**Kick-off: AC servo motor, 2.5 kW**

Builders of indexing tables, feeders and packaging machines need a low-inertia AC servo motor that starts and stops quickly on a standard 100 mm flange. We plan 10,000 a year, in the middle of the market on price.

**Output**
- 2.5 kW at 3000 rpm: 7.96 N m continuous, 23.9 N m peak, 5000 rpm top speed.
- Rotor inertia below 4 × 10⁻⁴ kg m².
- Shaft loads: 686 N radial at the tip and 196 N axial. Bearing life is 20,000 h at rated speed.
- No brake.

**Fits the machine**
- Front flange: 100 mm square, 95 mm spigot, four 7 mm holes on a 115 mm circle.
- Plain shaft end, reaching 45 mm in front of the mounting face, with 40 mm of it at 24 h6.
- Spigot and mounting face run true to the shaft within 0.05 mm.
- At most 220 mm behind the mounting face, 110 mm above the axis and 7.5 kg.

**Fits the amplifier**
- 400 V class, three phases, 7.4 A continuous and 25 A peak.
- Absolute position, 20 bits a turn, over a serial pair. The turn count must survive power-off on the amplifier's 3.6 V battery.
- Existing cables: a MIL-DTL-5015 size 18-10 power plug and a ten-position CM10 feedback plug, both from above.

**Environment**
- Air up to 40 °C, class F insulation.
- IP67 with both plugs mated, except at the shaft. Customers must be able to add a 30 × 45 × 7 oil seal there.

**Our works**
We are motor builders. Our presses free only one finished piece a stroke, so plan the tooling around that.

**Design reasoning**

**What the shaft and the flange settle first**

1. **Loads.** 2500 W at 314 rad/s is 7.96 N m; the peak is three times that. I place the bearing centres 15.5 and 151 mm behind the mounting face, 135.5 mm apart. The 686 N at the tip then puts 686 × 196 / 135.5 = 992 N on the front bearing and 306 N on the rear one.

2. **A long, slim rotor.** It is 44.6 mm across in a core 98 mm long. Peak torque needs 23.9 / (2π × 0.0223² × 0.098) = 78 kPa of shear in the air gap. A 60 mm rotor with the same shear needs only 54 mm of length, but inertia then grows with the diameter squared. The shaft core and magnets would rise from 2.6 to 4.7 × 10⁻⁴ kg m², over the limit by themselves.

**Getting copper into a 92 mm core**

3. **Twelve tooth coils, ten poles.** A distributed winding typically needs some 20 mm of overhang at each end. That is 28 mm more than the 6 mm here, and would take the motor from 196 to about 224 mm behind the face, past the limit.

4. **A star of teeth inside a yoke.** A finished coil cannot pass from the bore over a 9 mm tooth shoe. So the teeth form a separate star, joined at the bore by 0.5 mm bridges, and the bobbins go on from outside before the yoke drops over them. The bridges leak some flux; in return each layer of teeth is one piece, not twelve. Both stacks have 280 bonded sheets of 0.35 mm M270-35A.

5. **Winding.** Each bobbin carries 33 turns of 1.12 mm wire, and four coils in series make a phase. That is 30 m, or 0.76 Ω at 130 °C, so 3 × 7.4² × 0.76 = 125 W. Aramid paper, 0.18 mm thick, separates neighbouring coils of different phases. A ring board takes all 24 coil ends and makes the star connection, which saves hand-joining.

**Keeping steel tight in hot aluminium**

6. **Stator seat.** With about 50 W of core loss added, I estimate the housing at 105 °C. The stator is shrunk into the 6063 frame with 0.15 mm nominal interference. The permitted sizes give 0.10 to 0.22 mm, and the slackest pair lets go near 115 °C. A spring pin in a yoke keyway sets the stator's angle.

7. **Bearing seats.** A 62 mm seat cut directly in the cast flange would open about 0.05 mm more than the bearing at 105 °C. Both bearings therefore sit in steel liners, shrunk in with 0.08 mm and then fine-bored true to the register.

8. **Bearings.** A 6206 in front is the fixed one, so heat moves the shaft end only by the growth of the short length in front of it. A steel retainer with three M4 screws clamps its outer ring. Behind, a 6203 floats under a 100 N wave spring, because the frame grows about 0.13 mm more than the shaft. Its 40 mm outside passes the 45.6 mm stator bore, so the rotor goes in with both bearings on; a 6204, at 47 mm, would not pass.

9. **Shaft.** C45, enlarged to 36 mm under the magnets to carry flux. The highest nominal stress is at the 24 mm step, 40 mm from the tip: 686 × 40 / 1357 = 20 MPa in bending, with 9 MPa of shear at peak torque.

**Holding magnets at 5000 rpm**

10. **Magnets and band.** Twenty N48SH arcs, 4 mm thick, are bonded in two rows. Each pulls outward with 0.0163 × 0.020 × 524² = 90 N, which loads the 0.3 mm glass band to about 10 MPa. The band leaves 0.5 mm of running clearance. A moulded spacer sets the pitch; brass rings at the ends take the balancing cuts.

**Reading a millionth of a turn**

11. **Two optical heads.** On a 15 mm track radius, a disc 0.005 mm off centre gives an error of about 55 counts. Two opposite heads average this out; a single head would not. A picked shim sets the 1.6 mm optical gap. Two magnetic latches count turns on the battery.

**Keeping water out and leads serviceable**

12. **Seals.** Each frame register has a 1.5 mm O-ring, squeezed about 22%. Flat gaskets go from 1 to 0.8 mm. Cover and box stand on bare metal beside their gaskets, which fixes the squeeze and earths them. Bonded seals lie under the retainer screws. The flange has a 45 mm recess for the optional oil seal.

13. **Leads.** Three 1.5 mm² phase leads rise through a grommet in the frame and lie in loops in the box with the earth lead, so the power receptacle lifts 30 mm. Seven feedback wires make one turn inside the encoder cap's fences.

**Making**
- Frame: extruded, sawn, and bored in one chucking so that registers and stator seat share an axis; then drilled and painted.
- Flange, rear bracket, cover and box: die-cast A380 with draft and 0.5 mm of stock, machined at fits and seals. The cover needs one slide.
- Laminations: 2.8 million of each kind a year justify stamping dies. One piece a stroke means separate strips for star and yoke, and so more scrap.
- Bobbins, spacer, encoder base and cap: moulded PPS-GF40.
- Shaft: turned and ground. Liners, hub and balance rings: turned.
- Retainer and shim: stamped.
- Connection board and encoder board: FR4 circuit boards.
- Box gasket: moulded with its grommet. Cover gasket and nameplate: die-cut.

**Buying**
- Bearings, magnets, wire, banding tape, code disc, optical chips, receptacles, seals, spring, pins, screws and hot-surface sign.

**Assembly and service**
1. Wind the bobbins, push them onto the star, lower the warmed yoke, solder the board and impregnate.
2. Press the guide pin into the frame, heat the frame to 200 °C, drop the stator in and fit the stop pin. Draw the leads up through the window and fit the box gasket over them.
3. Build and band the rotor; add bearings, flange and retainer. Guide it in from the front.
4. Fit the earth lead, box and power receptacle, then the rear bracket.
5. Fit the hub with its disc, gauge its height, pick the shim, then fit base, board, cap and cover. Nameplate and hot-surface sign go on last.
6. For service, the encoder comes off from the rear. An M6 screw in the hub pushes it off its taper.

**Check against the brief**
- Torque: to be tested. I estimate 8.4 N m at 7.4 A and 24.6 N m at 25 A in the air gap, hot; core loss and friction must come out of margins of only 6% and 3%.
- 5000 rpm: to be tested; estimated 377 V of the 400 V between leads, cold, so the torque left there must be worked out.
- Inertia: met, about 3.5 × 10⁻⁴ kg m² against 4 × 10⁻⁴ (core 1.3, magnets 1.3, the rest 0.9).
- Shaft loads: met. Nominal bending is 20 MPa at the 24 mm step and 686 × 52.5 / 2297 = 16 MPa at the circlip groove, both low for C45: even five times the latter, for a sharp groove, is 80 MPa against about 250 MPa in bending fatigue. Thrust on the front bearing is at most 296 N, spring included.
- Bearing life: with thrust and spring acting together, the front bearing sees about 1,140 N equivalent. (19,500 / 1,140)³ million turns is about 28,000 h at 3000 rpm, so the 20,000 h of fatigue life are met; the rear bearing, with 306 N, lasts longer. Grease life isn't shown: it must be worked out at 105 °C, and a grease specified to suit.
- Flange (100 mm, spigot 95 mm, four 7 mm holes on 115 mm), shaft end (45 mm, 40 mm of it at 24 h6), oil seal seat (45 mm, 7.3 mm deep) and plugs (18-10 and CM10, from above): met. No brake is fitted.
- Run-out: not shown. At the loosest fits the two registers shift the rear bearing 0.063 mm, which alone tilts the 100 mm face 0.063 × 100 / 135.5 = 0.046 mm. Their play must come down before the 0.05 mm is tested.
- Size: met, 196 of 220 mm behind the face and 95.5 of 110 mm above the axis.
- Mass: met, about 6.8 of 7.5 kg (core 2.1, copper 0.8, shaft and magnets 1.6, aluminium 1.3, the rest 1.0).
- 20 bits and turn count: provided; accuracy to be tested.
- IP67 and class F temperature: to be tested, once the NBR seals, which harden at a lasting 105 °C, are changed to FKM.
- Price: not costed.

**Weak spots still open**
- Bearing and rotor losses may take the housing to 115 °C, where the slackest stator fit has no grip left. The yoke's lowest size must rise, once the frame's hoop stress is worked out.
- The slackest front liner lets go near 100 °C, below the housing's 105 °C. The flange is cooled by the machine, but its temperature must be measured and the 0.08 mm interference raised.
- The power contacts are rated at 23 A, so 25 A must stay brief; ask how long the amplifier holds it.
- The housing is too hot to touch at full load, at about 105 °C. A yellow hot-surface sign therefore sits beside the nameplate, and the manual, not written yet, must require a guard, open to the cooling air, wherever people can reach the motor. That guard is not part of the motor; machine builders have yet to agree to fit it.

design.py (build123d, millimetres) builds the pieces and their assembly, and ends with product, the parts list, where each made piece names the folder of its shop programs. Its other words: bodies: what moves as one, the first standing still; joins: how the copies of a body hold; joints: a tree, each at 0 in the pose drawn; flexible: thin and springy; cables: drawn only; order: each copy with the way it comes from, and how far; show: about six seconds of the product at work; stands: false if it is held, hung or bolted down; mounted: what a wall, door or bench holds; in_place: wound, tied or threaded where it sits; carries: the load of its use; yearly: how many are made in a year; spec: the ratings, loads, sizes and flows of such a product; drives: what moves each axis; tools: tool points with their payload; tolerances: datums, sizes and fits that matter, by piece. Part 1 of 2:

FILE: design.py
"""Low-inertia AC servo motor: 100 mm flange, 2.5 kW, 3000 rpm, 20-bit encoder, no brake.

Pieces on the shaft's axis are built with Z along it, toward the rear, and Y up.
A "station" is a distance behind the mounting face.
"""

import math

from build123d import *


FLANGE, FLANGE_T, FLANGE_DIAGONAL, CORNER_BEVEL = 100, 10, 130, 2.5
MOUNT_PCD, MOUNT_D = 115, 7
SPIGOT_D, SPIGOT_H = 95, 3
SHAFT_D, SHAFT_OUT, SHAFT_USABLE = 24, 45, 40
AXIS_Z = FLANGE / 2

# ---- Stations
FRAME_AT, BRACKET_AT, COVER_AT, END_AT = FLANGE_T, 148, 157, 196
BOX_AT, FEEDBACK_AT = 125.5, 184
FRONT_BEARING_AT, REAR_BEARING_AT = 7.5, 145
STACK_AT, STACK = 35.5, 98
ENCODER_AT = 164

# ---- Fits, seals and screws
STOCK, DRAFT, CORE_DRAFT, CAST_R = 0.5, 1.5, 3, 0.8  # machining stock, draft and inside corners of the die castings
LEAD, PLAY = 0.5, 0.03  # lead-in chamfers; what a register is under its bore
FRAME_RING, GLAND_W, GLAND_H, GLAND_AT = (90, 1.5), 2, 1.15, 1.2  # register O-rings and their grooves
GASKET, SQUEEZED = 1, 0.8  # flat gaskets, free and fitted
SUNK = (GASKET - SQUEEZED) / 2
WASHER_T = 0.5  # spring washers, pressed flat
PITCH = {2.5: 0.45, 3: 0.5, 4: 0.7, 5: 0.8, 6: 1}
TAP_DRILL = {2.5: 2.05, 3: 2.5, 4: 3.3, 5: 4.2, 6: 5}
CLEAR = {2.5: 2.9, 3: 3.4, 4: 4.5, 5: 5.5}
DRILL_POINT = 140
FRONT_BEARING = (30, 62, 16)  # 6206: bore, outside, width
REAR_BEARING = (17, 40, 12)  # 6203
FRONT_LINER_D, REAR_LINER_D, LINER_FIT = 65, 45, 0.08
CREEP_RING, CREEP_GROOVE_H = (40, 1.5), 1.2  # O-ring that keeps the floating bearing from creeping round

# ---- Front flange
TIE_PCD, TIE_ANGLE, TIE_BORE, TIE_SINK = 105, 32.5, 9.5, 5.5  # four M5 at each end of the frame
CLAMP_PCD, CLAMP_ANGLE, CLAMP_BORE, CLAMP_SEAT, CLAMP_PAD = 77, 30, 8, 3.5, 3  # three M4 to the retainer
BONDED_SEAL = (4.2, 7, 1)  # under each of their heads: lip, outside, thickness
CLAMP_NIP = 0.2  # the bearing stands proud of its hub, so that the retainer bears on it
POCKETS, POCKET_R, POCKET_RIB, POCKET_BOSS, POCKET_DRAFT, POCKET_FLOOR = 12, (26, 40), 3.2, 11, 12, 1
FACE_RING, FACE_GROOVE, FACE_GROOVE_H = (87, 2.5), (43.7, 46.6), 2
RECESS_D, RECESS_FLOOR, LIP_D = 45, 4.3, 31  # seat for the optional oil seal, DIN 3760 30 x 45 x 7
LIP_BACK, SHOULDER_D, HUB_D, WEB_BACK = 5.5, 54, 70, 4
REGISTER_D, REGISTER_IN, REGISTER_H, SEATING_D = 92.5, 87.2, 4.5, 94.6  # the same at both ends of the frame
RIB, SKIRT, TROUGH, TROUGH_R, MOUNT_BOSS, TIE_BOSS = 3, 1.6, 5.5, 1, 13, 11.5  # coring of both brackets

# ---- Frame
FRAME_L = BRACKET_AT - FRAME_AT
SIDE_W, RING_D, PAD_W, PAD_H = 66, 99, 44, 1.5
GROOVE_W, GROOVES = 4, ((21, 5), (14, 3), (-14, 3), (-21, 5), (-28, 8.5))  # place across the side, depth
PAD_TOP = FLANGE / 2 + PAD_H
EXTRUDED_BORE, STOP_D, STATOR_D, SHRINK_FIT = 90, 91, 92, 0.15  # the smallest stator stays tight at rated load in a bore at the top of H6
TIE_THREAD = 13.5
WINDOW_AT, WINDOW, WINDOW_R = 139, (14, 8), 3.5  # for the phase leads
GROMMET_WALL, GROMMET_L = 1, 8.2  # the box gasket lines the window
EARTH_AT, EARTH_ANGLE = (123.5, 0), 240  # station and side of the earth screw, and the way its lug points
DOWEL, DOWEL_ANGLE, DOWEL_TIP = (3, 8), 75, 44.7  # guides the stator into the hot frame; it lies inside the box's seal
STOP_PIN, STOP_PIN_TIP = (STACK_AT + STACK + DOWEL[0] / 2 + 0.3, -16), 41.8  # a second dowel, behind the stack: station and side, height
LABEL_AT, LABEL, LABEL_T = 59, (38, 26), 0.2
SIGN_AT, SIGN_R = (91, -2.5), 13  # hot-surface sign, between nameplate and box: station and side, and its corners' radius

# ---- Rear bracket
BRACKET_T = COVER_AT - BRACKET_AT
BRACKET_WEB, REAR_HUB_D, REAR_HUB_FRONT = 3, 50, -REGISTER_H
SPRING_GAP, REAR_LIP_D = 4, 17
SPRING_D, SPRING_T, SPRING_WAVES, SPRING_TURNS, SPRING_FREE = (33, 39), 0.45, 4, 4, 7  # 100 N at 870 MPa
PILOT_D, PILOT_IN, PILOT_H = 75, 69, 3  # centres the cover
NOSE_D, NOSE_H, NOSE_PLAY = 59, 3.5, 0.1  # centres the encoder
ENCODER_PCD, ENCODER_ANGLES, ENCODER_THREAD = 52, (30, 150, 280), 7  # uneven, so that the encoder fits one way only
LUG_THREAD, LUG_BOSS = 6.2, 7.5

# ---- Encoder cover
COVER_L = END_AT - COVER_AT
COVER_D, COVER_WALL, COVER_EDGE, BAND_D, BAND_H = 79, 2.5, 2.5, 82.5, 14
LUGS, LUG_PCD, LUG_ANGLE, LUG_D, LUG_H = 4, 89, 60, 10, 20
REBATE_D = 83.8  # the gasket's room; outside it the lugs stand on the bracket
TURRET_X, TURRET_W, TURRET_TOP, TURRET_BORE = -19.5, 23, 41.5, 16.5
TURRET_Z = FEEDBACK_AT - COVER_AT
TURRET_FLOOR, TURRET_THREAD = 33, 6

# ---- Connector box and receptacles
BOX_W, BOX_H, FOOT_W, FOOT_H, LEDGE_H = 40, 21, 43, 5, 7
BOX_REBATE = 40.6  # the gasket's room; outside it the foot stands on the frame, which earths it
BOX_ROOM, BOX_ROOF, BOX_BOSS, BOX_MOUTH, BOX_THREAD = 36, 3, 6, 27, 5.3
POWER_FLANGE, POWER_FLANGE_T, POWER_HOLES = 35, 3.2, 27  # MIL-DTL-5015 shell size 18
POWER_SHELL, POWER_H, POWER_PINS, POWER_BACK = 28.6, 19, 8, 7  # thread 1 1/8-18 UNEF
POWER_KEY = 90  # insert 18-10: pins A, B, C and D follow the key clockwise, seen from the plug
SIGNAL_FLANGE_T, SIGNAL_HOLES, SIGNAL_SHELL, SIGNAL_H, SIGNAL_CUP = 2, 17.5, 15.5, 7.7, 9
SIGNAL_PINS = [(x, y) for y, row in ((-2.4, 3), (0, 4), (2.4, 3)) for x in (2.6 * (k - (row - 1) / 2) for k in range(row))]
LEAD_WIRE, SIGNAL_WIRE, LUG_T, LUG_L, PLUG_H = 2.2, 0.9, 0.8, 9, 7
POWER_Z = PAD_TOP + BOX_H + SQUEEZED
SIGNAL_Z = TURRET_TOP + SQUEEZED

# ---- Stator: 12 slots
SLOTS, TOOTH_ANGLE, SHEET = 12, 15, 0.35
LAYERS = round(STACK / SHEET)
STATOR_BORE, BRIDGE_T, SHOE_BACK, SHOE_W = 45.6, 0.5, 24, 9
TOOTH_W, YOKE_IN, NOTCH, PUNCH_R = 6.8, 41, 1, 0.3
YOKE_BAND = [-0.03, 0.07]  # on the yoke's outside, which grows as its die wears
TIP_PLAY, NOTCH_PLAY, KEYWAY_PLAY = 0.02, 0.16, 0.2  # over a tooth's tip, which the frame's grip closes; across its notch; round the dowel
BOBBIN_WALL, BOBBIN_END, BOBBIN_R, CHEEK_T, CHEEK_OVER, BOBBIN_PLAY, BOBBIN_DRAFT = 1.05, 1.35, 1, 1.05, 6, 0.1, 0.5
CHEEK_W = (12.5, 20.6)  # at the bore and at the yoke
WIRE, TURNS, LAYER_RISE = 1.2, (12, 10, 7, 4), 1.05  # enamelled wire, and turns in each layer
END_SIDE, END_SLOT = 3, (1.25, 2.6)  # two slots in the outer cheek hold a coil's start and finish upright
SEPARATOR, SEPARATOR_IN = (15, 0.18, 109), 26  # aramid paper in the slots where two phases meet
RING_BOARD_D, RING_NOTCH, BOARD_T, END_HOLE = (52, 85.4), (10, 37), 1.6, 1.6  # the notch passes the leads: width, height of its floor
TERMINAL_R, TERMINAL_SPREAD, TERMINAL_L, TERMINAL_D, TERMINAL_PINS, LEAD_PITCH = 32.5, 32, 7, 3, 3, 2.8
RING_BOARD_AT = STACK_AT + STACK + CHEEK_OVER

# ---- Rotor: 10 poles
POLES, POLE_ARC, MAGNET_L, MAGNET_T, GLUE_GAP = 10, 32, 49, 4, 0.03
SPACER_D, SPACER_T, SPACER_PLAY, FINGER = 43.4, 1.5, 0.1, (3.2, 1.15, 8)  # between the two rows of magnets, its gate clear of the band; a finger's depth, width and length
ROTOR_L = 2 * MAGNET_L + SPACER_T
ROTOR_AT = STACK_AT + (STACK - ROTOR_L) / 2
CORE_D, BAND_T, COLLAR_D, BALANCE_W, BALANCE_EDGE, BALANCE_FIT = 36, 0.3, 35, 4, 0.3, 0.06
ROTOR_D = CORE_D + 2 * MAGNET_T
BEARING_FIT, REAR_COLLAR_D, NECK_D = 0.01, 22, 16
CLIP_T, CLIP_GROOVE_D, CLIP_GROOVE_W = 1.5, 28.6, 1.6  # DIN 471, 30 mm
RETAINER_T, RETAINER_D, RETAINER_EAR = 4, (55, 70), 11
TAPER_D, TAPER_AT, TAPER_END, TAPER_THREAD = 10, 164.5, 173, 8.5  # 1:10
CENTRE_D = 3.5

# ---- Encoder
HUB_AT, HUB_L, HUB_WEB, HUB_BOSS, HUB_FLANGE, HUB_SEAT = 165.5, 13.5, 5, 14, 22, 4
BACK_OFF, HUB_WASHER = 6, (4.3, 9, 0.8)  # an M6 screw in the hub's web pushes it off the taper
HUB_LAND, BOND_LINE = 17, 0.15  # the disc rests on the land; its flexible adhesive lies outside it
DISC_D, DISC_BORE, DISC_T, TRACK_R, TURN_MAGNET = 36, 14.6, 1, 15, (20, 1.5)  # disc and magnet stand clear of the hub's boss
SHIM_IN, SHIM_T = 45, 1  # picked from 0.4 to 1.6 in steps of 0.1, to set the optical gap of 1.6
BASE_D, BASE_H, BASE_FLOOR, BASE_HOLE, BASE_POST = 64, 8, 1.8, 40, 6.6
BOARD_D, BOARD_HOLE, PEG_D, PEG_HOLE, PEG_R = 60, 16, 2, 2.1, 26.5
CAP_T, CAP_RISE, CAP_REST, DOME = 1.5, 3, (27.5, 55), (18, 11)  # the cap stands over the board's parts on two posts and a rest
FENCE_R, FENCE_H, FENCES = 28.5, 13.5, ((-62, 82), (165, 97))  # keep the harness in; start and sweep of each
BASE_AT = ENCODER_AT + SHIM_T
BOARD_AT = BASE_AT + BASE_H
HEADER_Y, HEADER_WAYS, HEADER_PITCH, HEADER = 22, 7, 2, (18.1, 4, 5.6)  # Datamate L-Tek

ON_FLOOR = (Align.CENTER, Align.CENTER, Align.MIN)
HANGING = (Align.CENTER, Align.CENTER, Align.MAX)


def slope(height, degrees):
    return height * math.tan(math.radians(degrees))


def polar(radius, degrees):
    return radius * math.cos(math.radians(degrees)), radius * math.sin(math.radians(degrees))


def bolt_circle(diameter, count, start):
    return [polar(diameter / 2, start + 360 * k / count) for k in range(count)]


def spokes(radius, angles):
    return [Rot(0, 0, angle) * Pos(radius, 0) for angle in angles]


def square(pitch, x=0, y=0):
    return [(x + i * pitch / 2, y + j * pitch / 2) for i, j in ((1, 1), (-1, 1), (-1, -1), (1, -1))]


TIES = bolt_circle(TIE_PCD, 4, TIE_ANGLE)
MOUNTS = bolt_circle(MOUNT_PCD, 4, 45)
CLAMPS = bolt_circle(CLAMP_PCD, 3, CLAMP_ANGLE)
COVER_SCREWS = bolt_circle(LUG_PCD, LUGS, LUG_ANGLE)
ENCODER_SCREWS = [polar(ENCODER_PCD / 2, angle) for angle in ENCODER_ANGLES]
PEGS = bolt_circle(2 * PEG_R, 2, 0)
TOOTH_ANGLES = [TOOTH_ANGLE + 360 * k / SLOTS for k in range(SLOTS)]
# U, W, V: place, and the way that the lead leaves
TERMINALS = [(polar(TERMINAL_R, 90 - side * TERMINAL_SPREAD), 90 + side * (90 - TERMINAL_SPREAD)) for side in (1, 0, -1)]


def rounded_outline(corners, plane=Plane.XY):
    """A face through (x, y) corners; a third number is a corner's radius."""
    with BuildSketch(plane) as outline:
        Polygon(*[c[:2] for c in corners], align=None)
        for radius in sorted({c[2] for c in corners if len(c) > 2}):
            spots = [Vector(c[:2]) for c in corners if c[2:] == (radius,)]
            fillet([v for v in outline.vertices() if any((Vector(v) - s).length < 1e-4 for s in spots)], radius)
    return outline.sketch


def half_section(points):
    """A profile of (radius, z), to be revolved about Z."""
    return rounded_outline(points, Plane.XZ)


def drill_depth(size, thread):
    """Depth of the tap drill's full diameter under a blind thread."""
    return thread + 1.6 * PITCH[size]


def tapped_hole(size, thread, flat=False):
    """A blind tapped hole that goes down from z = 0."""
    core, depth = TAP_DRILL[size] / 2, drill_depth(size, thread)
    point = 0 if flat else slope(core, 90 - DRILL_POINT / 2)
    with BuildPart() as hole:
        revolve(half_section([(0, 0), (size / 2, 0), (size / 2, -thread), (core, -thread), (core, -depth), (0, -depth - point)]), Axis.Z)
    return hole.part


def core_pin(diameter, depth, draft=CORE_DRAFT):
    """A drafted pin that goes up from z = 0."""
    with BuildPart() as pin:
        Cone(diameter / 2, diameter / 2 - slope(depth, draft), depth, align=ON_FLOOR)
    return pin.part


def coring(outline, depth, draft, floor=1):
    """What a die leaves hollow under an outline: drafted, with a rounded floor; a negative depth goes down."""
    with BuildPart() as hollow:
        extrude(outline, abs(depth), dir=(0, 0, math.copysign(1, depth)), taper=draft)
        fillet(hollow.edges().group_by(Axis.Z)[-1 if depth > 0 else 0], floor)
    return hollow.part


def troughs(outline, z, bosses):
    """Between a bracket's seating ring and its outer skirt, clear of the bosses."""
    with BuildSketch() as middles:
        add(outline)
        offset(amount=-SKIRT - TROUGH_R, kind=Kind.INTERSECTION)
        Circle(SEATING_D / 2 + TROUGH_R, mode=Mode.SUBTRACT)
        for spots, diameter in bosses:
            with Locations(*spots):
                Circle(diameter / 2 + TROUGH_R, mode=Mode.SUBTRACT)
    with BuildSketch(Plane.XY.offset(z)) as rounded:
        for face in middles.faces().filter_by(lambda f: f.area > 1):
            add(Face(face.outer_wire().offset_2d(TROUGH_R)))
    return rounded.sketch


def register_profile(face, way):
    """(radius, z) of a register with its O-ring groove, from the seating face to its end."""
    r = (REGISTER_D - PLAY) / 2
    steps = [(r, 0), (r, GLAND_AT), (r - GLAND_H, GLAND_AT), (r - GLAND_H, GLAND_AT + GLAND_W), (r, GLAND_AT + GLAND_W), (r, REGISTER_H - LEAD), (r - LEAD, REGISTER_H)]
    return [(radius, face + way * z) for radius, z in steps]


# ---------------------------------------------------------------- housing

def flange_outline():
    with BuildSketch() as outline:
        Rectangle(FLANGE, FLANGE)
        Circle(FLANGE_DIAGONAL / 2, mode=Mode.INTERSECT)
        fillet(outline.vertices(), 6)
    return outline.sketch


def pocket_outline():
    with BuildSketch(Plane.XY.offset(-SPIGOT_H - STOCK)) as pockets:
        Circle(POCKET_R[1])
        Circle(POCKET_R[0], mode=Mode.SUBTRACT)
        with PolarLocations(sum(POCKET_R) / 2, POCKETS):
            Rectangle(POCKET_R[1], POCKET_RIB, mode=Mode.SUBTRACT)
        with Locations(*CLAMPS):
            Circle(POCKET_BOSS / 2, mode=Mode.SUBTRACT)
        fillet(pockets.vertices(), 1.8)
    return pockets.sketch


FRONT_BEARING_END = FRONT_BEARING_AT + FRONT_BEARING[2]
HUB_END = FRONT_BEARING_END - CLAMP_NIP


def flange_casting():
    """The front flange as it leaves the die, parted at the mounting face."""
    front, back, top = -SPIGOT_H - STOCK, FLANGE_T + STOCK, HUB_END + STOCK
    end, seat = FLANGE_T + REGISTER_H + STOCK, FRONT_LINER_D / 2 - STOCK
    with BuildPart() as casting:
        extrude(Pos(0, 0, -STOCK) * flange_outline(), back + STOCK, taper=1)
        # Spigot and register
        revolve(half_section([(0, front), (SPIGOT_D / 2 + STOCK, front), (SPIGOT_D / 2 + STOCK + 0.2, -STOCK), (REGISTER_D / 2 + STOCK + 0.2, back), (REGISTER_D / 2 + STOCK, end), (0, end)]), Axis.Z)
        with BuildSketch(Plane.XY.offset(front), mode=Mode.PRIVATE) as groove:
            Circle(FACE_GROOVE[1] - 0.3)
            Circle(FACE_GROOVE[0] + 0.3, mode=Mode.SUBTRACT)
        add(coring(groove.sketch, FACE_GROOVE_H + 0.2, CORE_DRAFT, 0.5), mode=Mode.SUBTRACT)
        # Cored out round the bearing hub; each retainer screw has a pad and a rib on either side
        add(core_pin(HUB_D + 2 * slope(top, CORE_DRAFT), top))
        revolve(half_section([(HUB_D / 2, top), (HUB_D / 2 + slope(top - WEB_BACK, CORE_DRAFT), WEB_BACK, 2 * CAST_R), (REGISTER_IN / 2 - slope(end - WEB_BACK, DRAFT), WEB_BACK, CAST_R),
                              (REGISTER_IN / 2, end), (REGISTER_IN / 2, top)]), Axis.Z, mode=Mode.SUBTRACT)
        with BuildSketch(Plane.XY.offset(WEB_BACK)):
            with PolarLocations(HUB_D / 2 + 1, 3, CLAMP_ANGLE), GridLocations(0, CLEAR[4] + RIB + 0.8, 1, 2):
                SlotOverall(11, RIB + 0.5)
        extrude(amount=top - WEB_BACK, taper=2)
        with BuildSketch(Plane.XY.offset(WEB_BACK)), Locations(*CLAMPS):
            Circle(POCKET_BOSS / 2 + 0.5)
        extrude(amount=CLAMP_SEAT + CLAMP_PAD - WEB_BACK, taper=POCKET_DRAFT)
        add(coring(troughs(flange_outline(), back, [(MOUNTS, MOUNT_BOSS), (TIES, TIE_BOSS)]), -TROUGH - STOCK, CORE_DRAFT, 0.5), mode=Mode.SUBTRACT)
        # Seal recess, shaft passage and bearing seat, with their stock
        revolve(half_section([(0, front), (RECESS_D / 2 - STOCK + 0.1, front), (RECESS_D / 2 - STOCK - 0.3, RECESS_FLOOR - STOCK, CAST_R), (LIP_D / 2 - STOCK - 0.2, RECESS_FLOOR - STOCK),
                              (LIP_D / 2 - STOCK, LIP_BACK), (SHOULDER_D / 2 - 0.5, LIP_BACK, CAST_R), (SHOULDER_D / 2, FRONT_BEARING_AT + STOCK), (seat - 0.5, FRONT_BEARING_AT + STOCK, CAST_R), (seat + 0.2, top), (0, top)]), Axis.Z, mode=Mode.SUBTRACT)
        add(coring(pocket_outline(), POCKET_FLOOR - front, POCKET_DRAFT, 0.8), mode=Mode.SUBTRACT)
        # All holes are cored from the front, and drilled later
        with Locations((0, 0, -STOCK)):
            with Locations(*MOUNTS):
                add(core_pin(MOUNT_D - 0.4, back + STOCK, DRAFT), mode=Mode.SUBTRACT)
            with Locations(*TIES):
                add(core_pin(TIE_BORE - 0.8, TIE_SINK), mode=Mode.SUBTRACT)
                add(core_pin(CLEAR[5] - 0.2, back + STOCK, DRAFT), mode=Mode.SUBTRACT)
        with Locations((0, 0, front)), Locations(*CLAMPS):
            add(core_pin(CLAMP_BORE - 0.6, CLAMP_SEAT + SPIGOT_H), mode=Mode.SUBTRACT)
            add(core_pin(CLEAR[4] - 0.3, CLAMP_SEAT + CLAMP_PAD - front), mode=Mode.SUBTRACT)
    return casting.part


SPIGOT_R = SPIGOT_D / 2 - 0.01  # h7
FLANGE_FRONT = [(SPIGOT_R - 0.3, -SPIGOT_H), (SPIGOT_R, 0.3 - SPIGOT_H), (SPIGOT_R, 0)]
FLANGE_RECESS = [(RECESS_D / 2 + LEAD, -SPIGOT_H), (RECESS_D / 2, LEAD - SPIGOT_H), (RECESS_D / 2, RECESS_FLOOR), (LIP_D / 2, RECESS_FLOOR), (LIP_D / 2, LIP_BACK)]
FLANGE_CORNER = [(FLANGE_DIAGONAL / 2 + 1, FLANGE_T - CORNER_BEVEL - 1), (FLANGE_DIAGONAL / 2 - CORNER_BEVEL, FLANGE_T)]
FLANGE_SEAT = [(FRONT_LINER_D / 2 + LEAD, HUB_END), (FRONT_LINER_D / 2, HUB_END - LEAD), (FRONT_LINER_D / 2, FRONT_BEARING_AT), (SHOULDER_D / 2 - 1, FRONT_BEARING_AT)]


def make_front_flange():
    out, past = FLANGE_DIAGONAL, HUB_END + 2
    register = register_profile(FLANGE_T, 1)
    with BuildPart() as flange:
        add(flange_casting())
        # Turned: mounting face, spigot and recess; then register and bearing seat
        revolve(half_section([(0, -5), (out, -5), (out, 0), *FLANGE_FRONT[::-1], *FLANGE_RECESS, (0, LIP_BACK)]), Axis.Z, mode=Mode.SUBTRACT)
        revolve(half_section([(out, FLANGE_CORNER[0][1]), *FLANGE_CORNER, *register, (REGISTER_IN / 2 - 0.1, register[-1][1]), (REGISTER_IN / 2 - 0.1, HUB_END), *FLANGE_SEAT, (SHOULDER_D / 2 - 1, past), (out, past)]), Axis.Z, mode=Mode.SUBTRACT)
        with BuildSketch(Plane.XY.offset(-SPIGOT_H)):
            Circle(FACE_GROOVE[1])
            Circle(FACE_GROOVE[0], mode=Mode.SUBTRACT)
        extrude(amount=FACE_GROOVE_H, mode=Mode.SUBTRACT)
        with Locations(*MOUNTS):
            Hole(MOUNT_D / 2)
        with Locations(*[Plane((x, y, 0), z_dir=(0, 0, -1)) for x, y in TIES]):
            CounterBoreHole(CLEAR[5] / 2, TIE_BORE / 2, TIE_SINK)
        with Locations(*[Plane((x, y, -SPIGOT_H), z_dir=(0, 0, -1)) for x, y in CLAMPS]):
            CounterBoreHole(CLEAR[4] / 2, CLAMP_BORE / 2, SPIGOT_H + CLAMP_SEAT)
    return flange.part


def body_outline(corner):
    """The square with relieved corners and the raised top pad, which frame and rear bracket share."""
    with BuildSketch() as outline:
        Rectangle(FLANGE, SIDE_W)
        Rectangle(SIDE_W, FLANGE)
        Circle(RING_D / 2)
        fillet([v for v in outline.vertices() if Vector(v).length < RING_D / 2 + 0.1], 2)
        fillet([v for v in outline.vertices() if Vector(v).length > RING_D / 2 + 8], corner)
        with Locations((0, FLANGE / 2)):
            Rectangle(PAD_W, 2 * PAD_H)
        fillet([v for v in outline.vertices() if abs(abs(v.X) - PAD_W / 2) < 0.01], 0.6)
    return outline.sketch


def frame_section():
    """The extruded section: five cooling grooves on each side and below, one beside the pad."""
    with BuildSketch() as section:
        add(body_outline(1.5))
        mouths = []
        for side in (0, 90, 180, 270):
            for across, depth in GROOVES[-1:] if side == 90 else GROOVES:
                with Locations(Rot(0, 0, side) * Pos(FLANGE / 2, across)):
                    SlotOverall(2 * depth, GROOVE_W, mode=Mode.SUBTRACT)
                mouths += [Vector(FLANGE / 2, across + way * GROOVE_W / 2).rotate(Axis.Z, side) for way in (1, -1)]
        fillet([v for v in section.vertices() if any((Vector(v) - m).length < 1e-4 for m in mouths)], 0.6)
        Circle(EXTRUDED_BORE / 2, mode=Mode.SUBTRACT)
    return section.sketch


def register_bore(end, way):
    return [(REGISTER_D / 2 + 0.35, end), (REGISTER_D / 2, end + way * 0.8), (REGISTER_D / 2, end + way * (REGISTER_H + 0.5))]


# From the rear: register, stator seat, the ridge that stops the stack, front register
FRAME_BORE = [*register_bore(FRAME_L, -1), (STATOR_D / 2, FRAME_L - REGISTER_H - 1.5), (STATOR_D / 2, STACK_AT - FRAME_AT), (STOP_D / 2, STACK_AT - FRAME_AT - 1),
              (STOP_D / 2, REGISTER_H + 3.5), *register_bore(0, 1)[::-1]]


DOWEL_WAY = Plane((*polar(DOWEL_TIP, DOWEL_ANGLE), 0), x_dir=(0, 0, 1), z_dir=(*polar(1, DOWEL_ANGLE), 0)).location


def make_frame():
    top = Plane((0, PAD_TOP, -FRAME_AT), x_dir=(0, 0, 1), z_dir=(0, 1, 0))
    with BuildPart() as frame:
        extrude(frame_section(), FRAME_L)
        revolve(half_section([(0, FRAME_L), *FRAME_BORE, (0, 0)]), Axis.Z, mode=Mode.SUBTRACT)
        with Locations(*[Plane((x, y, z), z_dir=(0, 0, way)) for x, y in TIES for z, way in ((0, -1), (FRAME_L, 1))]):
            add(tapped_hole(5, TIE_THREAD), mode=Mode.SUBTRACT)
        with BuildSketch(top), Locations((WINDOW_AT, 0)):
            RectangleRounded(WINDOW[1], WINDOW[0], WINDOW_R)
        extrude(amount=-10, mode=Mode.SUBTRACT)
        with Locations(top):
            with Locations(*square(POWER_HOLES, BOX_AT)):
                add(tapped_hole(3, BOX_THREAD, flat=True), mode=Mode.SUBTRACT)
            with Locations(EARTH_AT):
                Hole(2, depth=10)
            with Locations(STOP_PIN):
                Hole(DOWEL[0] / 2, depth=12)
        with Locations((0, 0, BOX_AT - FRAME_AT)), Locations(DOWEL_WAY):
            Cylinder(DOWEL[0] / 2, 2 * DOWEL[1], align=ON_FLOOR, mode=Mode.SUBTRACT)
    return frame.part


SEAT_FLOOR = REAR_BEARING_AT + REAR_BEARING[2] + SPRING_GAP - BRACKET_AT
NOSE_END = ENCODER_AT - BRACKET_AT
BRACKET_SEAT = [(REAR_LINER_D / 2 + LEAD, REAR_HUB_FRONT), (REAR_LINER_D / 2, REAR_HUB_FRONT + LEAD), (REAR_LINER_D / 2, SEAT_FLOOR), (REAR_LIP_D / 2, SEAT_FLOOR), (REAR_LIP_D / 2, NOSE_END)]
PILOT_R, NOSE_R, PILOT_END = (PILOT_D - PLAY) / 2, (NOSE_D - NOSE_PLAY) / 2, BRACKET_T + PILOT_H
BRACKET_PILOT = [(PILOT_R - LEAD, PILOT_END), (PILOT_R, PILOT_END - LEAD), (PILOT_R, BRACKET_T)]
BRACKET_NOSE = [(NOSE_R - LEAD, NOSE_END), (NOSE_R, NOSE_END - LEAD), (NOSE_R, PILOT_END)]


def bracket_casting():
    """The rear bracket as it leaves the die, parted at its seating face."""
    front, back, web = -REGISTER_H - STOCK, BRACKET_T + STOCK, BRACKET_T - BRACKET_WEB
    seat, nose = REAR_LINER_D / 2 - STOCK, NOSE_END + STOCK
    with BuildPart() as casting:
        extrude(Pos(0, 0, -STOCK) * body_outline(2), back + STOCK, taper=1)
        # Register in front; cover pilot and encoder nose behind
        revolve(half_section([(0, front), (REGISTER_D / 2 + STOCK, front), (REGISTER_D / 2 + STOCK + 0.2, -STOCK), (PILOT_R + STOCK + 0.2, back), (PILOT_R + STOCK, PILOT_END + STOCK),
                              (PILOT_IN / 2 + 0.3, PILOT_END + STOCK), (PILOT_IN / 2, BRACKET_T, CAST_R), (NOSE_R + STOCK + 0.3, BRACKET_T, CAST_R), (NOSE_R + STOCK, nose), (0, nose)]), Axis.Z)
        # Cored out round the bearing hub, leaving four ribs with the cover's screw bosses
        with BuildSketch(Plane.XY.offset(front), mode=Mode.PRIVATE) as inside:
            Circle(REGISTER_IN / 2)
            Circle(REAR_HUB_D / 2, mode=Mode.SUBTRACT)
        add(coring(inside.sketch, web - front, DRAFT), mode=Mode.SUBTRACT)
        with Locations(*[Plane((x, y, web + 1), z_dir=(0, 0, -1)) for x, y in COVER_SCREWS]):
            add(core_pin(LUG_BOSS, web + 1, DRAFT))
        with BuildSketch(Plane.XY.offset(web + 1)), PolarLocations((REGISTER_IN + REAR_HUB_D) / 4, LUGS, LUG_ANGLE):
            Rectangle((REGISTER_IN - REAR_HUB_D) / 2 + 1, RIB)
        extrude(amount=-web, taper=DRAFT)
        # Three troughs in the nose, between the encoder's screws
        with BuildSketch(Plane.XY.offset(nose), mode=Mode.PRIVATE) as hollows:
            Circle(ENCODER_PCD / 2 + 1.8)
            Circle(ENCODER_PCD / 2 - 1.8, mode=Mode.SUBTRACT)
            with Locations(*spokes(ENCODER_PCD / 2, ENCODER_ANGLES)):
                Rectangle(10, 6, mode=Mode.SUBTRACT)
            fillet(hollows.vertices(), 1.2)
        add(coring(hollows.sketch, BRACKET_T - nose, CORE_DRAFT, 0.5), mode=Mode.SUBTRACT)
        with Locations(*[Plane((x, y, nose), z_dir=(0, 0, -1)) for x, y in ENCODER_SCREWS]):
            add(core_pin(TAP_DRILL[3] - 0.2, ENCODER_THREAD, 2), mode=Mode.SUBTRACT)
        add(coring(troughs(body_outline(4), -STOCK, [(TIES, CLEAR[5] + 3.5), (COVER_SCREWS, LUG_BOSS)]), TROUGH + STOCK, CORE_DRAFT, 0.5), mode=Mode.SUBTRACT)
        revolve(half_section([(0, front), (seat + 0.1, front), (seat - 0.5, SEAT_FLOOR - STOCK, CAST_R), (REAR_LIP_D / 2 - STOCK, SEAT_FLOOR - STOCK), (REAR_LIP_D / 2 - STOCK - 0.3, nose), (0, nose)]), Axis.Z, mode=Mode.SUBTRACT)
        with Locations((0, 0, -STOCK)), Locations(*TIES):
            add(core_pin(CLEAR[5] - 0.3, back + STOCK, DRAFT), mode=Mode.SUBTRACT)
        with Locations(*[Plane((x, y, back), z_dir=(0, 0, -1)) for x, y in COVER_SCREWS]):
            add(core_pin(TAP_DRILL[4] - 0.2, LUG_THREAD + 1, 2), mode=Mode.SUBTRACT)
    return casting.part


def make_rear_bracket():
    out, register = FLANGE_DIAGONAL, register_profile(0, -1)
    with BuildPart() as bracket:
        add(bracket_casting())
        # Turned: register and bearing seat; then cover pilot and encoder nose
        revolve(half_section([(0, -7), (out, -7), (out, 0), *register, *BRACKET_SEAT, (0, NOSE_END)]), Axis.Z, mode=Mode.SUBTRACT)
        revolve(half_section([(0, NOSE_END), *BRACKET_NOSE, *BRACKET_PILOT, (out, BRACKET_T), (out, NOSE_END + 2), (0, NOSE_END + 2)]), Axis.Z, mode=Mode.SUBTRACT)
        with Locations(*TIES):
            Hole(CLEAR[5] / 2)
        with Locations((0, 0, BRACKET_T)), Locations(*COVER_SCREWS):
            add(tapped_hole(4, LUG_THREAD, flat=True), mode=Mode.SUBTRACT)
        with Locations((0, 0, NOSE_END)), Locations(*ENCODER_SCREWS):
            add(tapped_hole(3, ENCODER_THREAD), mode=Mode.SUBTRACT)
    return bracket.part


# Each liner is shrunk into its hub with stock in its bore, and is then fine-bored to H6, true to the register
FRONT_LINER = (FRONT_BEARING[1], FRONT_LINER_D + LINER_FIT, HUB_END - FRONT_BEARING_AT)
REAR_LINER = (REAR_BEARING[1], REAR_LINER_D + LINER_FIT, SEAT_FLOOR - REAR_HUB_FRONT)
CREEP_AT = SPRING_GAP + REAR_BEARING[2] / 2


def liner_profile(bore, outside, length):
    """Bore and outside from the mouth down; z = 0 stands on the seat's floor."""
    return [(bore / 2 + LEAD, length), (bore / 2, length - LEAD), (bore / 2, 0)], [(outside / 2, length), (outside / 2, LEAD), (outside / 2 - LEAD, 0)]


def make_front_liner():
    bore, outside = liner_profile(*FRONT_LINER)
    with BuildPart() as liner:
        revolve(half_section([*bore, *outside[::-1]]), Axis.Z)
    return liner.part


def make_rear_liner():
    bore, outside = liner_profile(*REAR_LINER)
    with BuildPart() as liner:
        revolve(half_section([*bore, *outside[::-1]]), Axis.Z)
        with Locations((0, 0, CREEP_AT)):
            Cylinder(REAR_BEARING[1] / 2 + CREEP_GROOVE_H, GLAND_W, mode=Mode.SUBTRACT)
    return liner.part


def lugs_outline(width):
    with BuildSketch() as outline:
        with PolarLocations(LUG_PCD / 2 - 4, LUGS, LUG_ANGLE):
            SlotCenterToCenter(8, width)
    return outline.sketch


TURRET_FACE = Plane((TURRET_X, TURRET_TOP, TURRET_Z), x_dir=(0, 0, 1), z_dir=(0, 1, 0))
COVER_BORE_H = PILOT_H + 0.5
PILOT_MOUTH = (PILOT_D / 2 + 0.3, SQUEEZED)


def cover_body():
    """The outside of the encoder cover, with its stock."""
    rise = TURRET_TOP + STOCK - 18
    with BuildPart() as body:
        revolve(half_section([(0, 0), (COVER_D / 2 + slope(COVER_L, 1), 0), (COVER_D / 2, COVER_L), (0, COVER_L)]), Axis.Z)
        fillet(body.edges().group_by(Axis.Z)[-1], COVER_EDGE)
        with Locations((0, 0, -STOCK)):
            add(core_pin(BAND_D, BAND_H + STOCK, 1))
        extrude(Pos(0, 0, -STOCK) * lugs_outline(LUG_D + 0.4), LUG_H + STOCK, taper=2)
        fillet(body.edges(Select.NEW).filter_by(lambda e: e.center().Z > 0), CAST_R)
        # The receptacle's turret, drawn by a slide, flush with the cover's end
        with BuildSketch(TURRET_FACE.offset(STOCK)), Locations((2, 0)):
            RectangleRounded(TURRET_W + 4, TURRET_W, 1.5)
        extrude(amount=-rise, taper=-1)
        split(bisect_by=Plane.XY.offset(COVER_L), keep=Keep.BOTTOM)
    return body.part


def cover_room():
    """The room in the encoder cover."""
    depth, mouth = COVER_L - COVER_WALL, PILOT_D / 2 - STOCK + 0.2
    with BuildPart() as room:
        with Locations((0, 0, -STOCK)):
            add(core_pin(2 * mouth, depth + STOCK, 1))
        fillet(room.edges().group_by(Axis.Z)[-1], 1.5)
        # Metal under the receptacle's inner screws
        with BuildSketch(Plane.XY.offset(depth)), Locations((TURRET_X + SIGNAL_HOLES / 2, TURRET_FLOOR + 4.5)):
            RectangleRounded(6, 10, 2.5)
        extrude(amount=TURRET_Z - TURRET_W / 2 - depth, taper=DRAFT, mode=Mode.SUBTRACT)
    return room.part


def turret_pin():
    """The slide's pin, which opens the turret into the room."""
    with BuildPart() as pin:
        with Locations(TURRET_FACE.offset(STOCK) * Rot(180, 0, 0)):
            add(core_pin(TURRET_BORE + 0.6, 19, DRAFT))
    return pin.part


def lug_pins():
    with BuildPart() as pins:
        with Locations((0, 0, -STOCK)), Locations(*COVER_SCREWS):
            add(core_pin(CLEAR[4] - 0.3, LUG_H + STOCK, 1))
    return pins.part


def cover_casting():
    with BuildPart() as casting:
        add(cover_body())
        add(cover_room(), mode=Mode.SUBTRACT)
        add(turret_pin(), mode=Mode.SUBTRACT)
        add(lug_pins(), mode=Mode.SUBTRACT)
    return casting.part


def make_encoder_cover():
    with BuildPart() as cover:
        add(cover_casting())
        split(bisect_by=Plane.XY, keep=Keep.TOP)
        with BuildSketch(TURRET_FACE):
            Rectangle(TURRET_W + 1, TURRET_W + 1)
        extrude(amount=2 * STOCK, mode=Mode.SUBTRACT)
        revolve(half_section([(0, 0), (REBATE_D / 2, 0), (REBATE_D / 2, SQUEEZED), PILOT_MOUTH, (PILOT_D / 2, SQUEEZED + 0.3), (PILOT_D / 2, COVER_BORE_H), (0, COVER_BORE_H)]), Axis.Z, mode=Mode.SUBTRACT)
        with Locations((0, 0, LUG_H)), Locations(*COVER_SCREWS):
            Hole(CLEAR[4] / 2, depth=LUG_H)
        with Locations(TURRET_FACE), Locations(*square(SIGNAL_HOLES)):
            add(tapped_hole(2.5, TURRET_THREAD), mode=Mode.SUBTRACT)
    return cover.part


def box_room_outline(boss):
    with BuildSketch() as room:
        Rectangle(BOX_ROOM, BOX_ROOM)
        with Locations(*square(POWER_HOLES + 6)):
            RectangleRounded(boss + 6, boss + 6, boss / 2, mode=Mode.SUBTRACT)
        fillet(room.vertices().filter_by(lambda v: max(abs(v.X), abs(v.Y)) > BOX_ROOM / 2 - 0.01), 1.5)
    return room.sketch


def box_casting():
    """The connector box as it leaves the die, parted at its foot."""
    with BuildPart() as casting:
        with BuildSketch(Plane.XY.offset(-STOCK)):
            RectangleRounded(FOOT_W, FOOT_W, 3)
        extrude(amount=FOOT_H + STOCK, taper=2)
        with BuildSketch(Plane.XY.offset(FOOT_H)):
            RectangleRounded(BOX_W + 1.6, BOX_W + 1.6, 2.6)
        extrude(amount=LEDGE_H - FOOT_H, taper=CORE_DRAFT)
        with BuildSketch(Plane.XY.offset(LEDGE_H)):
            RectangleRounded(BOX_W, BOX_W, 2.2)
        extrude(amount=BOX_H + STOCK - LEDGE_H, taper=DRAFT)
        add(coring(Pos(0, 0, -STOCK) * box_room_outline(BOX_BOSS), BOX_H - BOX_ROOF + STOCK, 2, 0.7), mode=Mode.SUBTRACT)
        with Locations(*[Plane((x, y, z), z_dir=(0, 0, way)) for x, y in square(POWER_HOLES) for z, way in ((-STOCK, 1), (BOX_H + STOCK, -1))]):
            add(core_pin(CLEAR[3] - 0.2, BOX_H / 2 + STOCK, DRAFT), mode=Mode.SUBTRACT)
        with Locations((0, 0, BOX_H - BOX_ROOF)):
            add(core_pin(BOX_MOUTH + 0.4, BOX_ROOF + STOCK), mode=Mode.SUBTRACT)
    return casting.part


def make_connector_box():
    with BuildPart() as box:
        add(box_casting())
        Box(2 * FOOT_W, 2 * FOOT_W, BOX_H, align=ON_FLOOR, mode=Mode.INTERSECT)
        with BuildSketch():
            RectangleRounded(BOX_REBATE, BOX_REBATE, 3.5)
        extrude(amount=SQUEEZED, mode=Mode.SUBTRACT)
        with Locations(*square(POWER_HOLES)):
            Hole(CLEAR[3] / 2)
    return box.part


def make_box_gasket():
    """It carries a grommet, which lines the frame's window round the phase leads."""
    window = (WINDOW_AT - BOX_AT, 0)
    outside = (WINDOW[1] - 0.2, WINDOW[0] - 0.2, WINDOW_R - 0.1)
    with BuildPart() as gasket:
        with BuildSketch():
            RectangleRounded(BOX_REBATE - 0.4, BOX_REBATE - 0.4, 3.3)
            add(box_room_outline(9.8), mode=Mode.SUBTRACT)
            with Locations(window):
                Rectangle(WINDOW[1] + 3, BOX_ROOM / 2 + 1)
            with Locations(*square(POWER_HOLES)):
                Circle(CLEAR[3] / 2, mode=Mode.SUBTRACT)
        extrude(amount=GASKET)
        with BuildSketch(), Locations(window):
            RectangleRounded(*outside)
        extrude(amount=-GROMMET_L)
        chamfer(gasket.edges().group_by(Axis.Z)[0], 0.3)
        with BuildSketch(Plane.XY.offset(GASKET)), Locations(window):
            RectangleRounded(outside[0] - 2 * GROMMET_WALL, outside[1] - 2 * GROMMET_WALL, outside[2] - GROMMET_WALL)
        extrude(amount=-GROMMET_L - GASKET, mode=Mode.SUBTRACT)
    return gasket.part


def make_cover_gasket():
    return make_ring(PILOT_D + 0.6, BAND_D, GASKET)


def make_nameplate():
    with BuildPart() as plate:
        with BuildSketch():
            RectangleRounded(*LABEL, 1.5)
        extrude(amount=LABEL_T)
    return plate.part


def make_hot_surface_sign():
    with BuildPart() as sign:
        with BuildSketch():
            add(rounded_outline([(*polar(SIGN_R, angle), 1.5) for angle in (90, 210, 330)]))
        extrude(amount=LABEL_T)
    return sign.part


def make_bearing_retainer():
    with BuildPart() as retainer:
        with BuildSketch() as outline:
            Circle(RETAINER_D[1] / 2)
            with PolarLocations(CLAMP_PCD / 2 - 4, 3, CLAMP_ANGLE):
                SlotCenterToCenter(8, RETAINER_EAR)
            fillet(outline.vertices().filter_by(lambda v: abs(Vector(v).length - RETAINER_D[1] / 2) < 1e-4), 2.5)
            Circle(RETAINER_D[0] / 2, mode=Mode.SUBTRACT)
        extrude(amount=RETAINER_T)
        with Locations(*CLAMPS):
            Hole(2)
    return retainer.part


# ---------------------------------------------------------------- stator

def round_the_stator(corners):
    """The corners of one tooth pitch, repeated for every slot."""
    return [(*tuple(Vector(x, y).rotate(Axis.Z, angle))[:2], r) for angle in TOOTH_ANGLES for x, y, r in corners]


def tooth_corners():
    tip = YOKE_IN + NOTCH - TIP_PLAY
    bridge = (STATOR_BORE / 2 + BRIDGE_T) / math.cos(math.pi / SLOTS) - slope(SHOE_W / 2, 180 / SLOTS)
    side = [(bridge, SHOE_W / 2, PUNCH_R), (SHOE_BACK, SHOE_W / 2, PUNCH_R), (SHOE_BACK, TOOTH_W / 2, PUNCH_R), (tip, TOOTH_W / 2, PUNCH_R)]
    return round_the_stator([*[(x, -y, r) for x, y, r in side], *side[::-1]])


def yoke_corners():
    side = [(YOKE_IN, (TOOTH_W + NOTCH_PLAY) / 2, PUNCH_R), (YOKE_IN + NOTCH, (TOOTH_W + NOTCH_PLAY) / 2, PUNCH_R)]
    return round_the_stator([(YOKE_IN, -slope(YOKE_IN, 180 / SLOTS), 1), *[(x, -y, r) for x, y, r in side], *side[::-1]])


def make_tooth_lamination():
    with BuildPart() as lamination:
        with BuildSketch():
            add(rounded_outline(tooth_corners()))
            Circle(STATOR_BORE / 2, mode=Mode.SUBTRACT)
        extrude(amount=SHEET)
    return lamination.part


def make_yoke_lamination():
    with BuildPart() as lamination:
        with BuildSketch():
            Circle((STATOR_D + SHRINK_FIT) / 2)
            # A keyway behind every tooth, so that the connection board is right in any of its twelve places
            with PolarLocations(DOWEL_TIP - KEYWAY_PLAY + 2, SLOTS, DOWEL_ANGLE):
                RectangleRounded(4, DOWEL[0] + KEYWAY_PLAY, PUNCH_R, mode=Mode.SUBTRACT)
            add(rounded_outline(yoke_corners()), mode=Mode.SUBTRACT)
        extrude(amount=SHEET)
    return lamination.part


# A bobbin stands on Z, along its tooth, from the bore's side; X is across the tooth and Y along the stack.
BOBBIN_IN = SHOE_BACK + BOBBIN_PLAY
BOBBIN_H = YOKE_IN - BOBBIN_PLAY - BOBBIN_IN
PASSAGE = (TOOTH_W + 2 * BOBBIN_PLAY, STACK + 6 * BOBBIN_PLAY)
SPOOL = (PASSAGE[0] + 2 * BOBBIN_WALL, STACK + 2 * BOBBIN_END)
CHEEK_L = STACK + 2 * CHEEK_OVER
END_Z = BOBBIN_H - CHEEK_T / 2
COIL_ENDS = [[tuple(Vector(BOBBIN_IN + END_Z, side).rotate(Axis.Z, angle))[:2] for side in (-END_SIDE, END_SIDE)] for angle in TOOTH_ANGLES]  # start, finish


def bobbin_passage():
    with BuildPart() as passage:
        with BuildSketch(Plane.XY.offset(BOBBIN_H)):
            Rectangle(*PASSAGE)
        extrude(amount=-BOBBIN_H, taper=-BOBBIN_DRAFT)
    return passage.part


def cheek_section(width, back, way):
    """A cheek's section, thinner toward its edges so that the slides draw."""
    edge = CHEEK_T - slope(width / 2, BOBBIN_DRAFT)
    with BuildSketch(Plane.XZ) as section:
        Polygon((-width / 2, back), (width / 2, back), (width / 2, back + way * edge), (0, back + way * CHEEK_T), (-width / 2, back + way * edge), align=None)
    return section.sketch


def bobbin_body():
    with BuildPart() as bobbin:
        with BuildSketch():
            RectangleRounded(*SPOOL, BOBBIN_R)
        extrude(amount=BOBBIN_H)
        extrude(cheek_section(CHEEK_W[0], 0, 1), CHEEK_L / 2, both=True)
        extrude(cheek_section(CHEEK_W[1], BOBBIN_H, -1), CHEEK_L / 2, both=True)
        fillet(bobbin.edges().filter_by(Axis.Z).filter_by(lambda e: abs(e.center().Y) > CHEEK_L / 2 - 0.01), 2)
        add(bobbin_passage(), mode=Mode.SUBTRACT)
    return bobbin.part


def make_bobbin():
    with BuildPart() as bobbin:
        add(bobbin_body())
        with Locations((0, CHEEK_L / 2, END_Z)), GridLocations(2 * END_SIDE, 0, 2, 1):
            Box(END_SLOT[0], 2 * END_SLOT[1], 2 * CHEEK_T, mode=Mode.SUBTRACT)
    return bobbin.part


FIRST_TURN, LAST_TURN, WIRE_R = BOBBIN_H - CHEEK_T - WIRE / 2 - 0.1, CHEEK_T + WIRE / 2 + 0.1, WIRE / 2 + 0.05
TURN_PITCH = (FIRST_TURN - LAST_TURN) / (TURNS[0] - 1)
WINDING = [[(SPOOL[0] / 2 + WIRE / 2 + k * LAYER_RISE, FIRST_TURN - (row + k % 2 / 2) * TURN_PITCH) for row in range(turns)] for k, turns in enumerate(TURNS)]
SLOT_GAP = min(-Vector(BOBBIN_IN + z, x).rotate(Axis.Z, -180 / SLOTS).Y for layer in WINDING for x, z in layer) - WIRE_R  # from a coil to the middle of its slot


def make_coil():
    face, top = SPOOL[0] / 2, FIRST_TURN + WIRE / 2
    seen = [*WINDING[3], *[turn for k in (2, 1) for turn in WINDING[k] if turn[1] < WINDING[k + 1][-1][1]], WINDING[0][-1]]
    with BuildSketch(Plane.XZ) as side:
        Polygon((face, top), (face, LAST_TURN), *seen[::-1], (seen[0][0] - WIRE / 2, top), align=None)
        with Locations(*seen[:-1]):
            Circle(WIRE_R)
    straight, corner = SPOOL[1] / 2 - BOBBIN_R, face - BOBBIN_R
    with BuildPart() as quarter:
        extrude(side.sketch, straight, dir=(0, 1, 0))
        bend = Axis((corner, straight, 0), (0, 0, 1))
        revolve(Pos(0, straight) * side.sketch, bend, 90)
        extrude((Pos(0, straight) * side.sketch).rotate(bend, 90), corner, dir=(-1, 0, 0))
    with BuildPart() as coil:
        add(quarter.part)
        mirror(about=Plane.YZ)
        mirror(about=Plane.XZ)
        with Locations((0, CHEEK_L / 2 - END_SLOT[1], END_Z)), GridLocations(2 * END_SIDE, 0, 2, 1):
            Box(WIRE - 0.2, WIRE, CHEEK_T, align=(Align.CENTER, Align.MIN, Align.MAX))
        with BuildSketch(Plane.XZ.offset(END_SLOT[1] - CHEEK_L / 2)), Locations((-END_SIDE, END_Z), (END_SIDE, END_Z)):
            Circle(WIRE / 2)
        extrude(amount=-(END_SLOT[1] + BOARD_T + 0.8))
    return coil.part


def make_phase_separator():
    with BuildPart() as separator:
        Box(*SEPARATOR, align=(Align.MIN, Align.CENTER, Align.CENTER))
    return separator.part


TERMINAL_HOLES = [[tuple(Vector(place) + Vector(polar(way * TERMINAL_PINS / 2, heading)))[:2] for way in (-1, 1)] for place, heading in TERMINALS]


def ring_board_outline():
    with BuildSketch() as outline:
        Circle(RING_BOARD_D[1] / 2)
        with Locations((0, RING_NOTCH[1] + 5)):
            RectangleRounded(RING_NOTCH[0], 10, 1, mode=Mode.SUBTRACT)
        Circle(RING_BOARD_D[0] / 2, mode=Mode.SUBTRACT)
    return outline.sketch


def make_connection_board():
    with BuildPart() as board:
        with BuildSketch():
            add(ring_board_outline())
            with Locations(*[hole for pair in COIL_ENDS + TERMINAL_HOLES for hole in pair]):
                Circle(END_HOLE / 2, mode=Mode.SUBTRACT)
        extrude(amount=BOARD_T)
    return board.part

def make_lead_terminal():
    """Crimped on its lead, which leaves along X; two pins keep it from turning."""
    with BuildPart() as terminal:
        with BuildSketch(Plane.YZ), Locations((0, TERMINAL_D / 2)):
            Circle(TERMINAL_D / 2)
        extrude(amount=TERMINAL_L / 2, both=True)
        Box(TERMINAL_PINS + 2, 2, TERMINAL_D / 2, align=ON_FLOOR)
        with GridLocations(TERMINAL_PINS, 0, 2, 1):
            Cylinder(END_HOLE / 2 - 0.05, BOARD_T, align=HANGING)
        with Locations(Plane((TERMINAL_L / 2, 0, TERMINAL_D / 2), z_dir=(1, 0, 0))):
            Hole(LEAD_WIRE / 2 + 0.05, depth=3)
    return terminal.part


# ---------------------------------------------------------------- rotor

ROTOR_END, CLIP_AT = ROTOR_AT + ROTOR_L, FRONT_BEARING_AT - CLIP_T
FRONT_JOURNAL, REAR_JOURNAL = FRONT_BEARING[0] + BEARING_FIT, REAR_BEARING[0] + BEARING_FIT
SEAL_LAND, OUTPUT_D, BALANCE_SEAT = FRONT_BEARING[0] - 0.05, SHAFT_D - 0.006, COLLAR_D + BALANCE_FIT
STEP_AT, JOURNAL_END = SHAFT_USABLE - SHAFT_OUT, REAR_BEARING_AT + REAR_BEARING[2] + LEAD


def taper_r(station):
    return (TAPER_D - (station - TAPER_AT) / 10) / 2


# (radius, station), from each end up to the magnets' seat
SHAFT_FRONT = [(OUTPUT_D / 2 - 1, -SHAFT_OUT), (OUTPUT_D / 2, 1 - SHAFT_OUT), (OUTPUT_D / 2, STEP_AT), (SEAL_LAND / 2 - 0.6, STEP_AT), (SEAL_LAND / 2, STEP_AT + 1),
               (SEAL_LAND / 2, FRONT_BEARING_AT - CLIP_GROOVE_W), (FRONT_JOURNAL / 2, FRONT_BEARING_AT), (FRONT_JOURNAL / 2, FRONT_BEARING_END),
               (BALANCE_SEAT / 2 - 0.3, FRONT_BEARING_END), (BALANCE_SEAT / 2, FRONT_BEARING_END + 1), (BALANCE_SEAT / 2, ROTOR_AT), (CORE_D / 2, ROTOR_AT)]
SHAFT_REAR = [(taper_r(TAPER_END) - LEAD, TAPER_END), (taper_r(TAPER_END - LEAD), TAPER_END - LEAD), (taper_r(TAPER_AT), TAPER_AT), (NECK_D / 2 - LEAD, TAPER_AT), (NECK_D / 2, TAPER_AT - LEAD),
              (NECK_D / 2, JOURNAL_END + 1), (REAR_JOURNAL / 2, JOURNAL_END), (REAR_JOURNAL / 2, REAR_BEARING_AT), (REAR_COLLAR_D / 2 - 0.3, REAR_BEARING_AT), (REAR_COLLAR_D / 2, REAR_BEARING_AT - 0.3),
              (REAR_COLLAR_D / 2, ROTOR_END + BALANCE_W + 1), (BALANCE_SEAT / 2 - 0.3, ROTOR_END + BALANCE_W + 1), (BALANCE_SEAT / 2, ROTOR_END + BALANCE_W), (BALANCE_SEAT / 2, ROTOR_END), (CORE_D / 2, ROTOR_END)]


def make_shaft():
    with BuildPart() as shaft:
        revolve(half_section([(0, slope(CENTRE_D / 2, 60) - SHAFT_OUT), (CENTRE_D / 2, -SHAFT_OUT), *SHAFT_FRONT, *SHAFT_REAR[::-1], (0, TAPER_END)]), Axis.Z)
        fillet(shaft.edges().filter_by(GeomType.CIRCLE).filter_by(lambda e: abs(e.radius - OUTPUT_D / 2) < 1e-4).sort_by(Axis.Z)[-1], 0.8)
        with BuildSketch(Plane.XY.offset(FRONT_BEARING_AT)):
            Circle(CORE_D / 2)
            Circle(CLIP_GROOVE_D / 2, mode=Mode.SUBTRACT)
        extrude(amount=-CLIP_GROOVE_W, mode=Mode.SUBTRACT)
        with Locations((0, 0, TAPER_END)):
            add(tapped_hole(4, TAPER_THREAD), mode=Mode.SUBTRACT)
    return shaft.part


def make_magnet():
    with BuildPart() as magnet:
        with BuildSketch(Plane.XZ), Locations((CORE_D / 2 + GLUE_GAP, 0)):
            Rectangle(MAGNET_T - GLUE_GAP, MAGNET_L, align=Align.MIN)
        revolve(axis=Axis.Z, revolution_arc=POLE_ARC)
    return magnet.part


def make_magnet_spacer():
    """It lies between the two rows of magnets; its fingers set the pole pitch and keep the rows in line."""
    with BuildPart() as spacer:
        Cylinder(SPACER_D / 2, SPACER_T)
        Hole((CORE_D + SPACER_PLAY) / 2)
        for way in (1, -1):
            with BuildSketch(Plane.XY.offset(way * SPACER_T / 2)), PolarLocations((CORE_D + MAGNET_T) / 2, POLES, 180 / POLES):
                Rectangle(*FINGER[:2])
            extrude(amount=way * FINGER[2], taper=0.5)
    return spacer.part


def make_ring(inside, outside, height, edge=0):
    with BuildPart() as ring:
        Cylinder(outside / 2, height, align=ON_FLOOR)
        Hole(inside / 2)
        if edge:
            chamfer(ring.edges().filter_by(GeomType.CIRCLE), edge)
    return ring.part


def make_magnet_band():
    return make_ring(ROTOR_D, ROTOR_D + 2 * BAND_T, ROTOR_L)


def make_balance_ring():
    return make_ring(COLLAR_D, ROTOR_D, BALANCE_W, BALANCE_EDGE)


def raceway(bore, outside, width, play):
    """The room that the balls run through."""
    with BuildPart() as balls:
        with Locations((0, 0, width / 2)):
            Torus((bore + outside) / 4, 0.15 * (outside - bore) + play)
    return balls.part


def make_inner_ring(bore, outside, width):
    with BuildPart() as ring:
        add(make_ring(bore, bore + 0.32 * (outside - bore), width))
        chamfer(ring.edges().filter_by(GeomType.CIRCLE).group_by(SortBy.RADIUS)[0], 0.6)
        add(raceway(bore, outside, width, 0.03), mode=Mode.SUBTRACT)
    return ring.part


def make_outer_ring(bore, outside, width):
    """The outer ring, with the balls and both seals."""
    inner, seal, r = (bore + 0.34 * (outside - bore)) / 2, (bore + 0.72 * (outside - bore)) / 2, outside / 2
    half = [(inner, 0.3), (seal, 0.3), (seal, 0), (r - 0.6, 0), (r, 0.6)]
    with BuildPart() as ring:
        revolve(half_section([*half, *[(x, width - z) for x, z in half[::-1]]]), Axis.Z)
        add(raceway(bore, outside, width, 0))
    return ring.part


def make_circlip():
    with BuildPart() as clip:
        with BuildSketch():
            with Locations((0, -0.9)):
                Circle(CLIP_GROOVE_D / 2 + 2.6)
            with Locations((0, CLIP_GROOVE_D / 2 + 2)):
                RectangleRounded(11, 5.5, 1.5)
            Circle(CLIP_GROOVE_D / 2, mode=Mode.SUBTRACT)
            with Locations((0, CLIP_GROOVE_D / 2 + 2)):
                Rectangle(1.5, 8, mode=Mode.SUBTRACT)
                with GridLocations(6, 0, 2, 1):
                    Circle(1, mode=Mode.SUBTRACT)
        extrude(amount=CLIP_T)
    return clip.part


def make_wave_spring():
    """Four turns, crest to crest, which press the rear bearing's outer ring forward."""
    press, sink, steps = 0.15, 0.1, 8 * SPRING_WAVES
    rise = (SPRING_GAP + 2 * press - sink) / SPRING_TURNS
    wave = (rise + sink - SPRING_T) / 2
    with BuildPart() as spring:
        for turn in range(SPRING_TURNS):
            inside, outside, sections = SPRING_D[0] / 2 + turn % 2 * 0.02, SPRING_D[1] / 2 - turn % 2 * 0.02, []
            for k in range(steps + 1):
                angle = 360 * k / steps
                z = turn * rise - press + wave * (1 + (-1) ** turn * math.cos(math.radians(SPRING_WAVES * angle)))
                sections.append(Wire.make_polygon([(*polar(r, angle), h) for r, h in ((inside, z), (outside, z), (outside, z + SPRING_T), (inside, z + SPRING_T))]))
            add([Solid.make_loft(half, ruled=True) for half in (sections[:steps // 2 + 1], sections[steps // 2:])])
    return spring.part


# ---------------------------------------------------------------- encoder

HUB_OUTSIDE = [(HUB_BOSS / 2 - 0.3, HUB_L), (HUB_BOSS / 2, HUB_L - 0.3), (HUB_BOSS / 2, HUB_SEAT), (HUB_LAND / 2, HUB_SEAT), (HUB_LAND / 2 + BOND_LINE, HUB_SEAT - BOND_LINE),
               (HUB_FLANGE / 2 - 0.3, HUB_SEAT - BOND_LINE), (HUB_FLANGE / 2, HUB_SEAT - BOND_LINE - 0.3), (HUB_FLANGE / 2, 0.3), (HUB_FLANGE / 2 - 0.3, 0)]
HUB_BORE = [(taper_r(HUB_AT) + 0.3, 0), (taper_r(HUB_AT + 0.3), 0.3), (taper_r(HUB_AT + HUB_L - HUB_WEB), HUB_L - HUB_WEB), (BACK_OFF / 2, HUB_L - HUB_WEB)]


def make_encoder_hub():
    with BuildPart() as hub:
        revolve(half_section([*HUB_OUTSIDE, *HUB_BORE, (BACK_OFF / 2, HUB_L)]), Axis.Z)
    return hub.part


def make_code_disc():
    return make_ring(DISC_BORE, DISC_D, DISC_T)


def make_turn_magnet():
    return make_ring(DISC_BORE, *TURN_MAGNET)
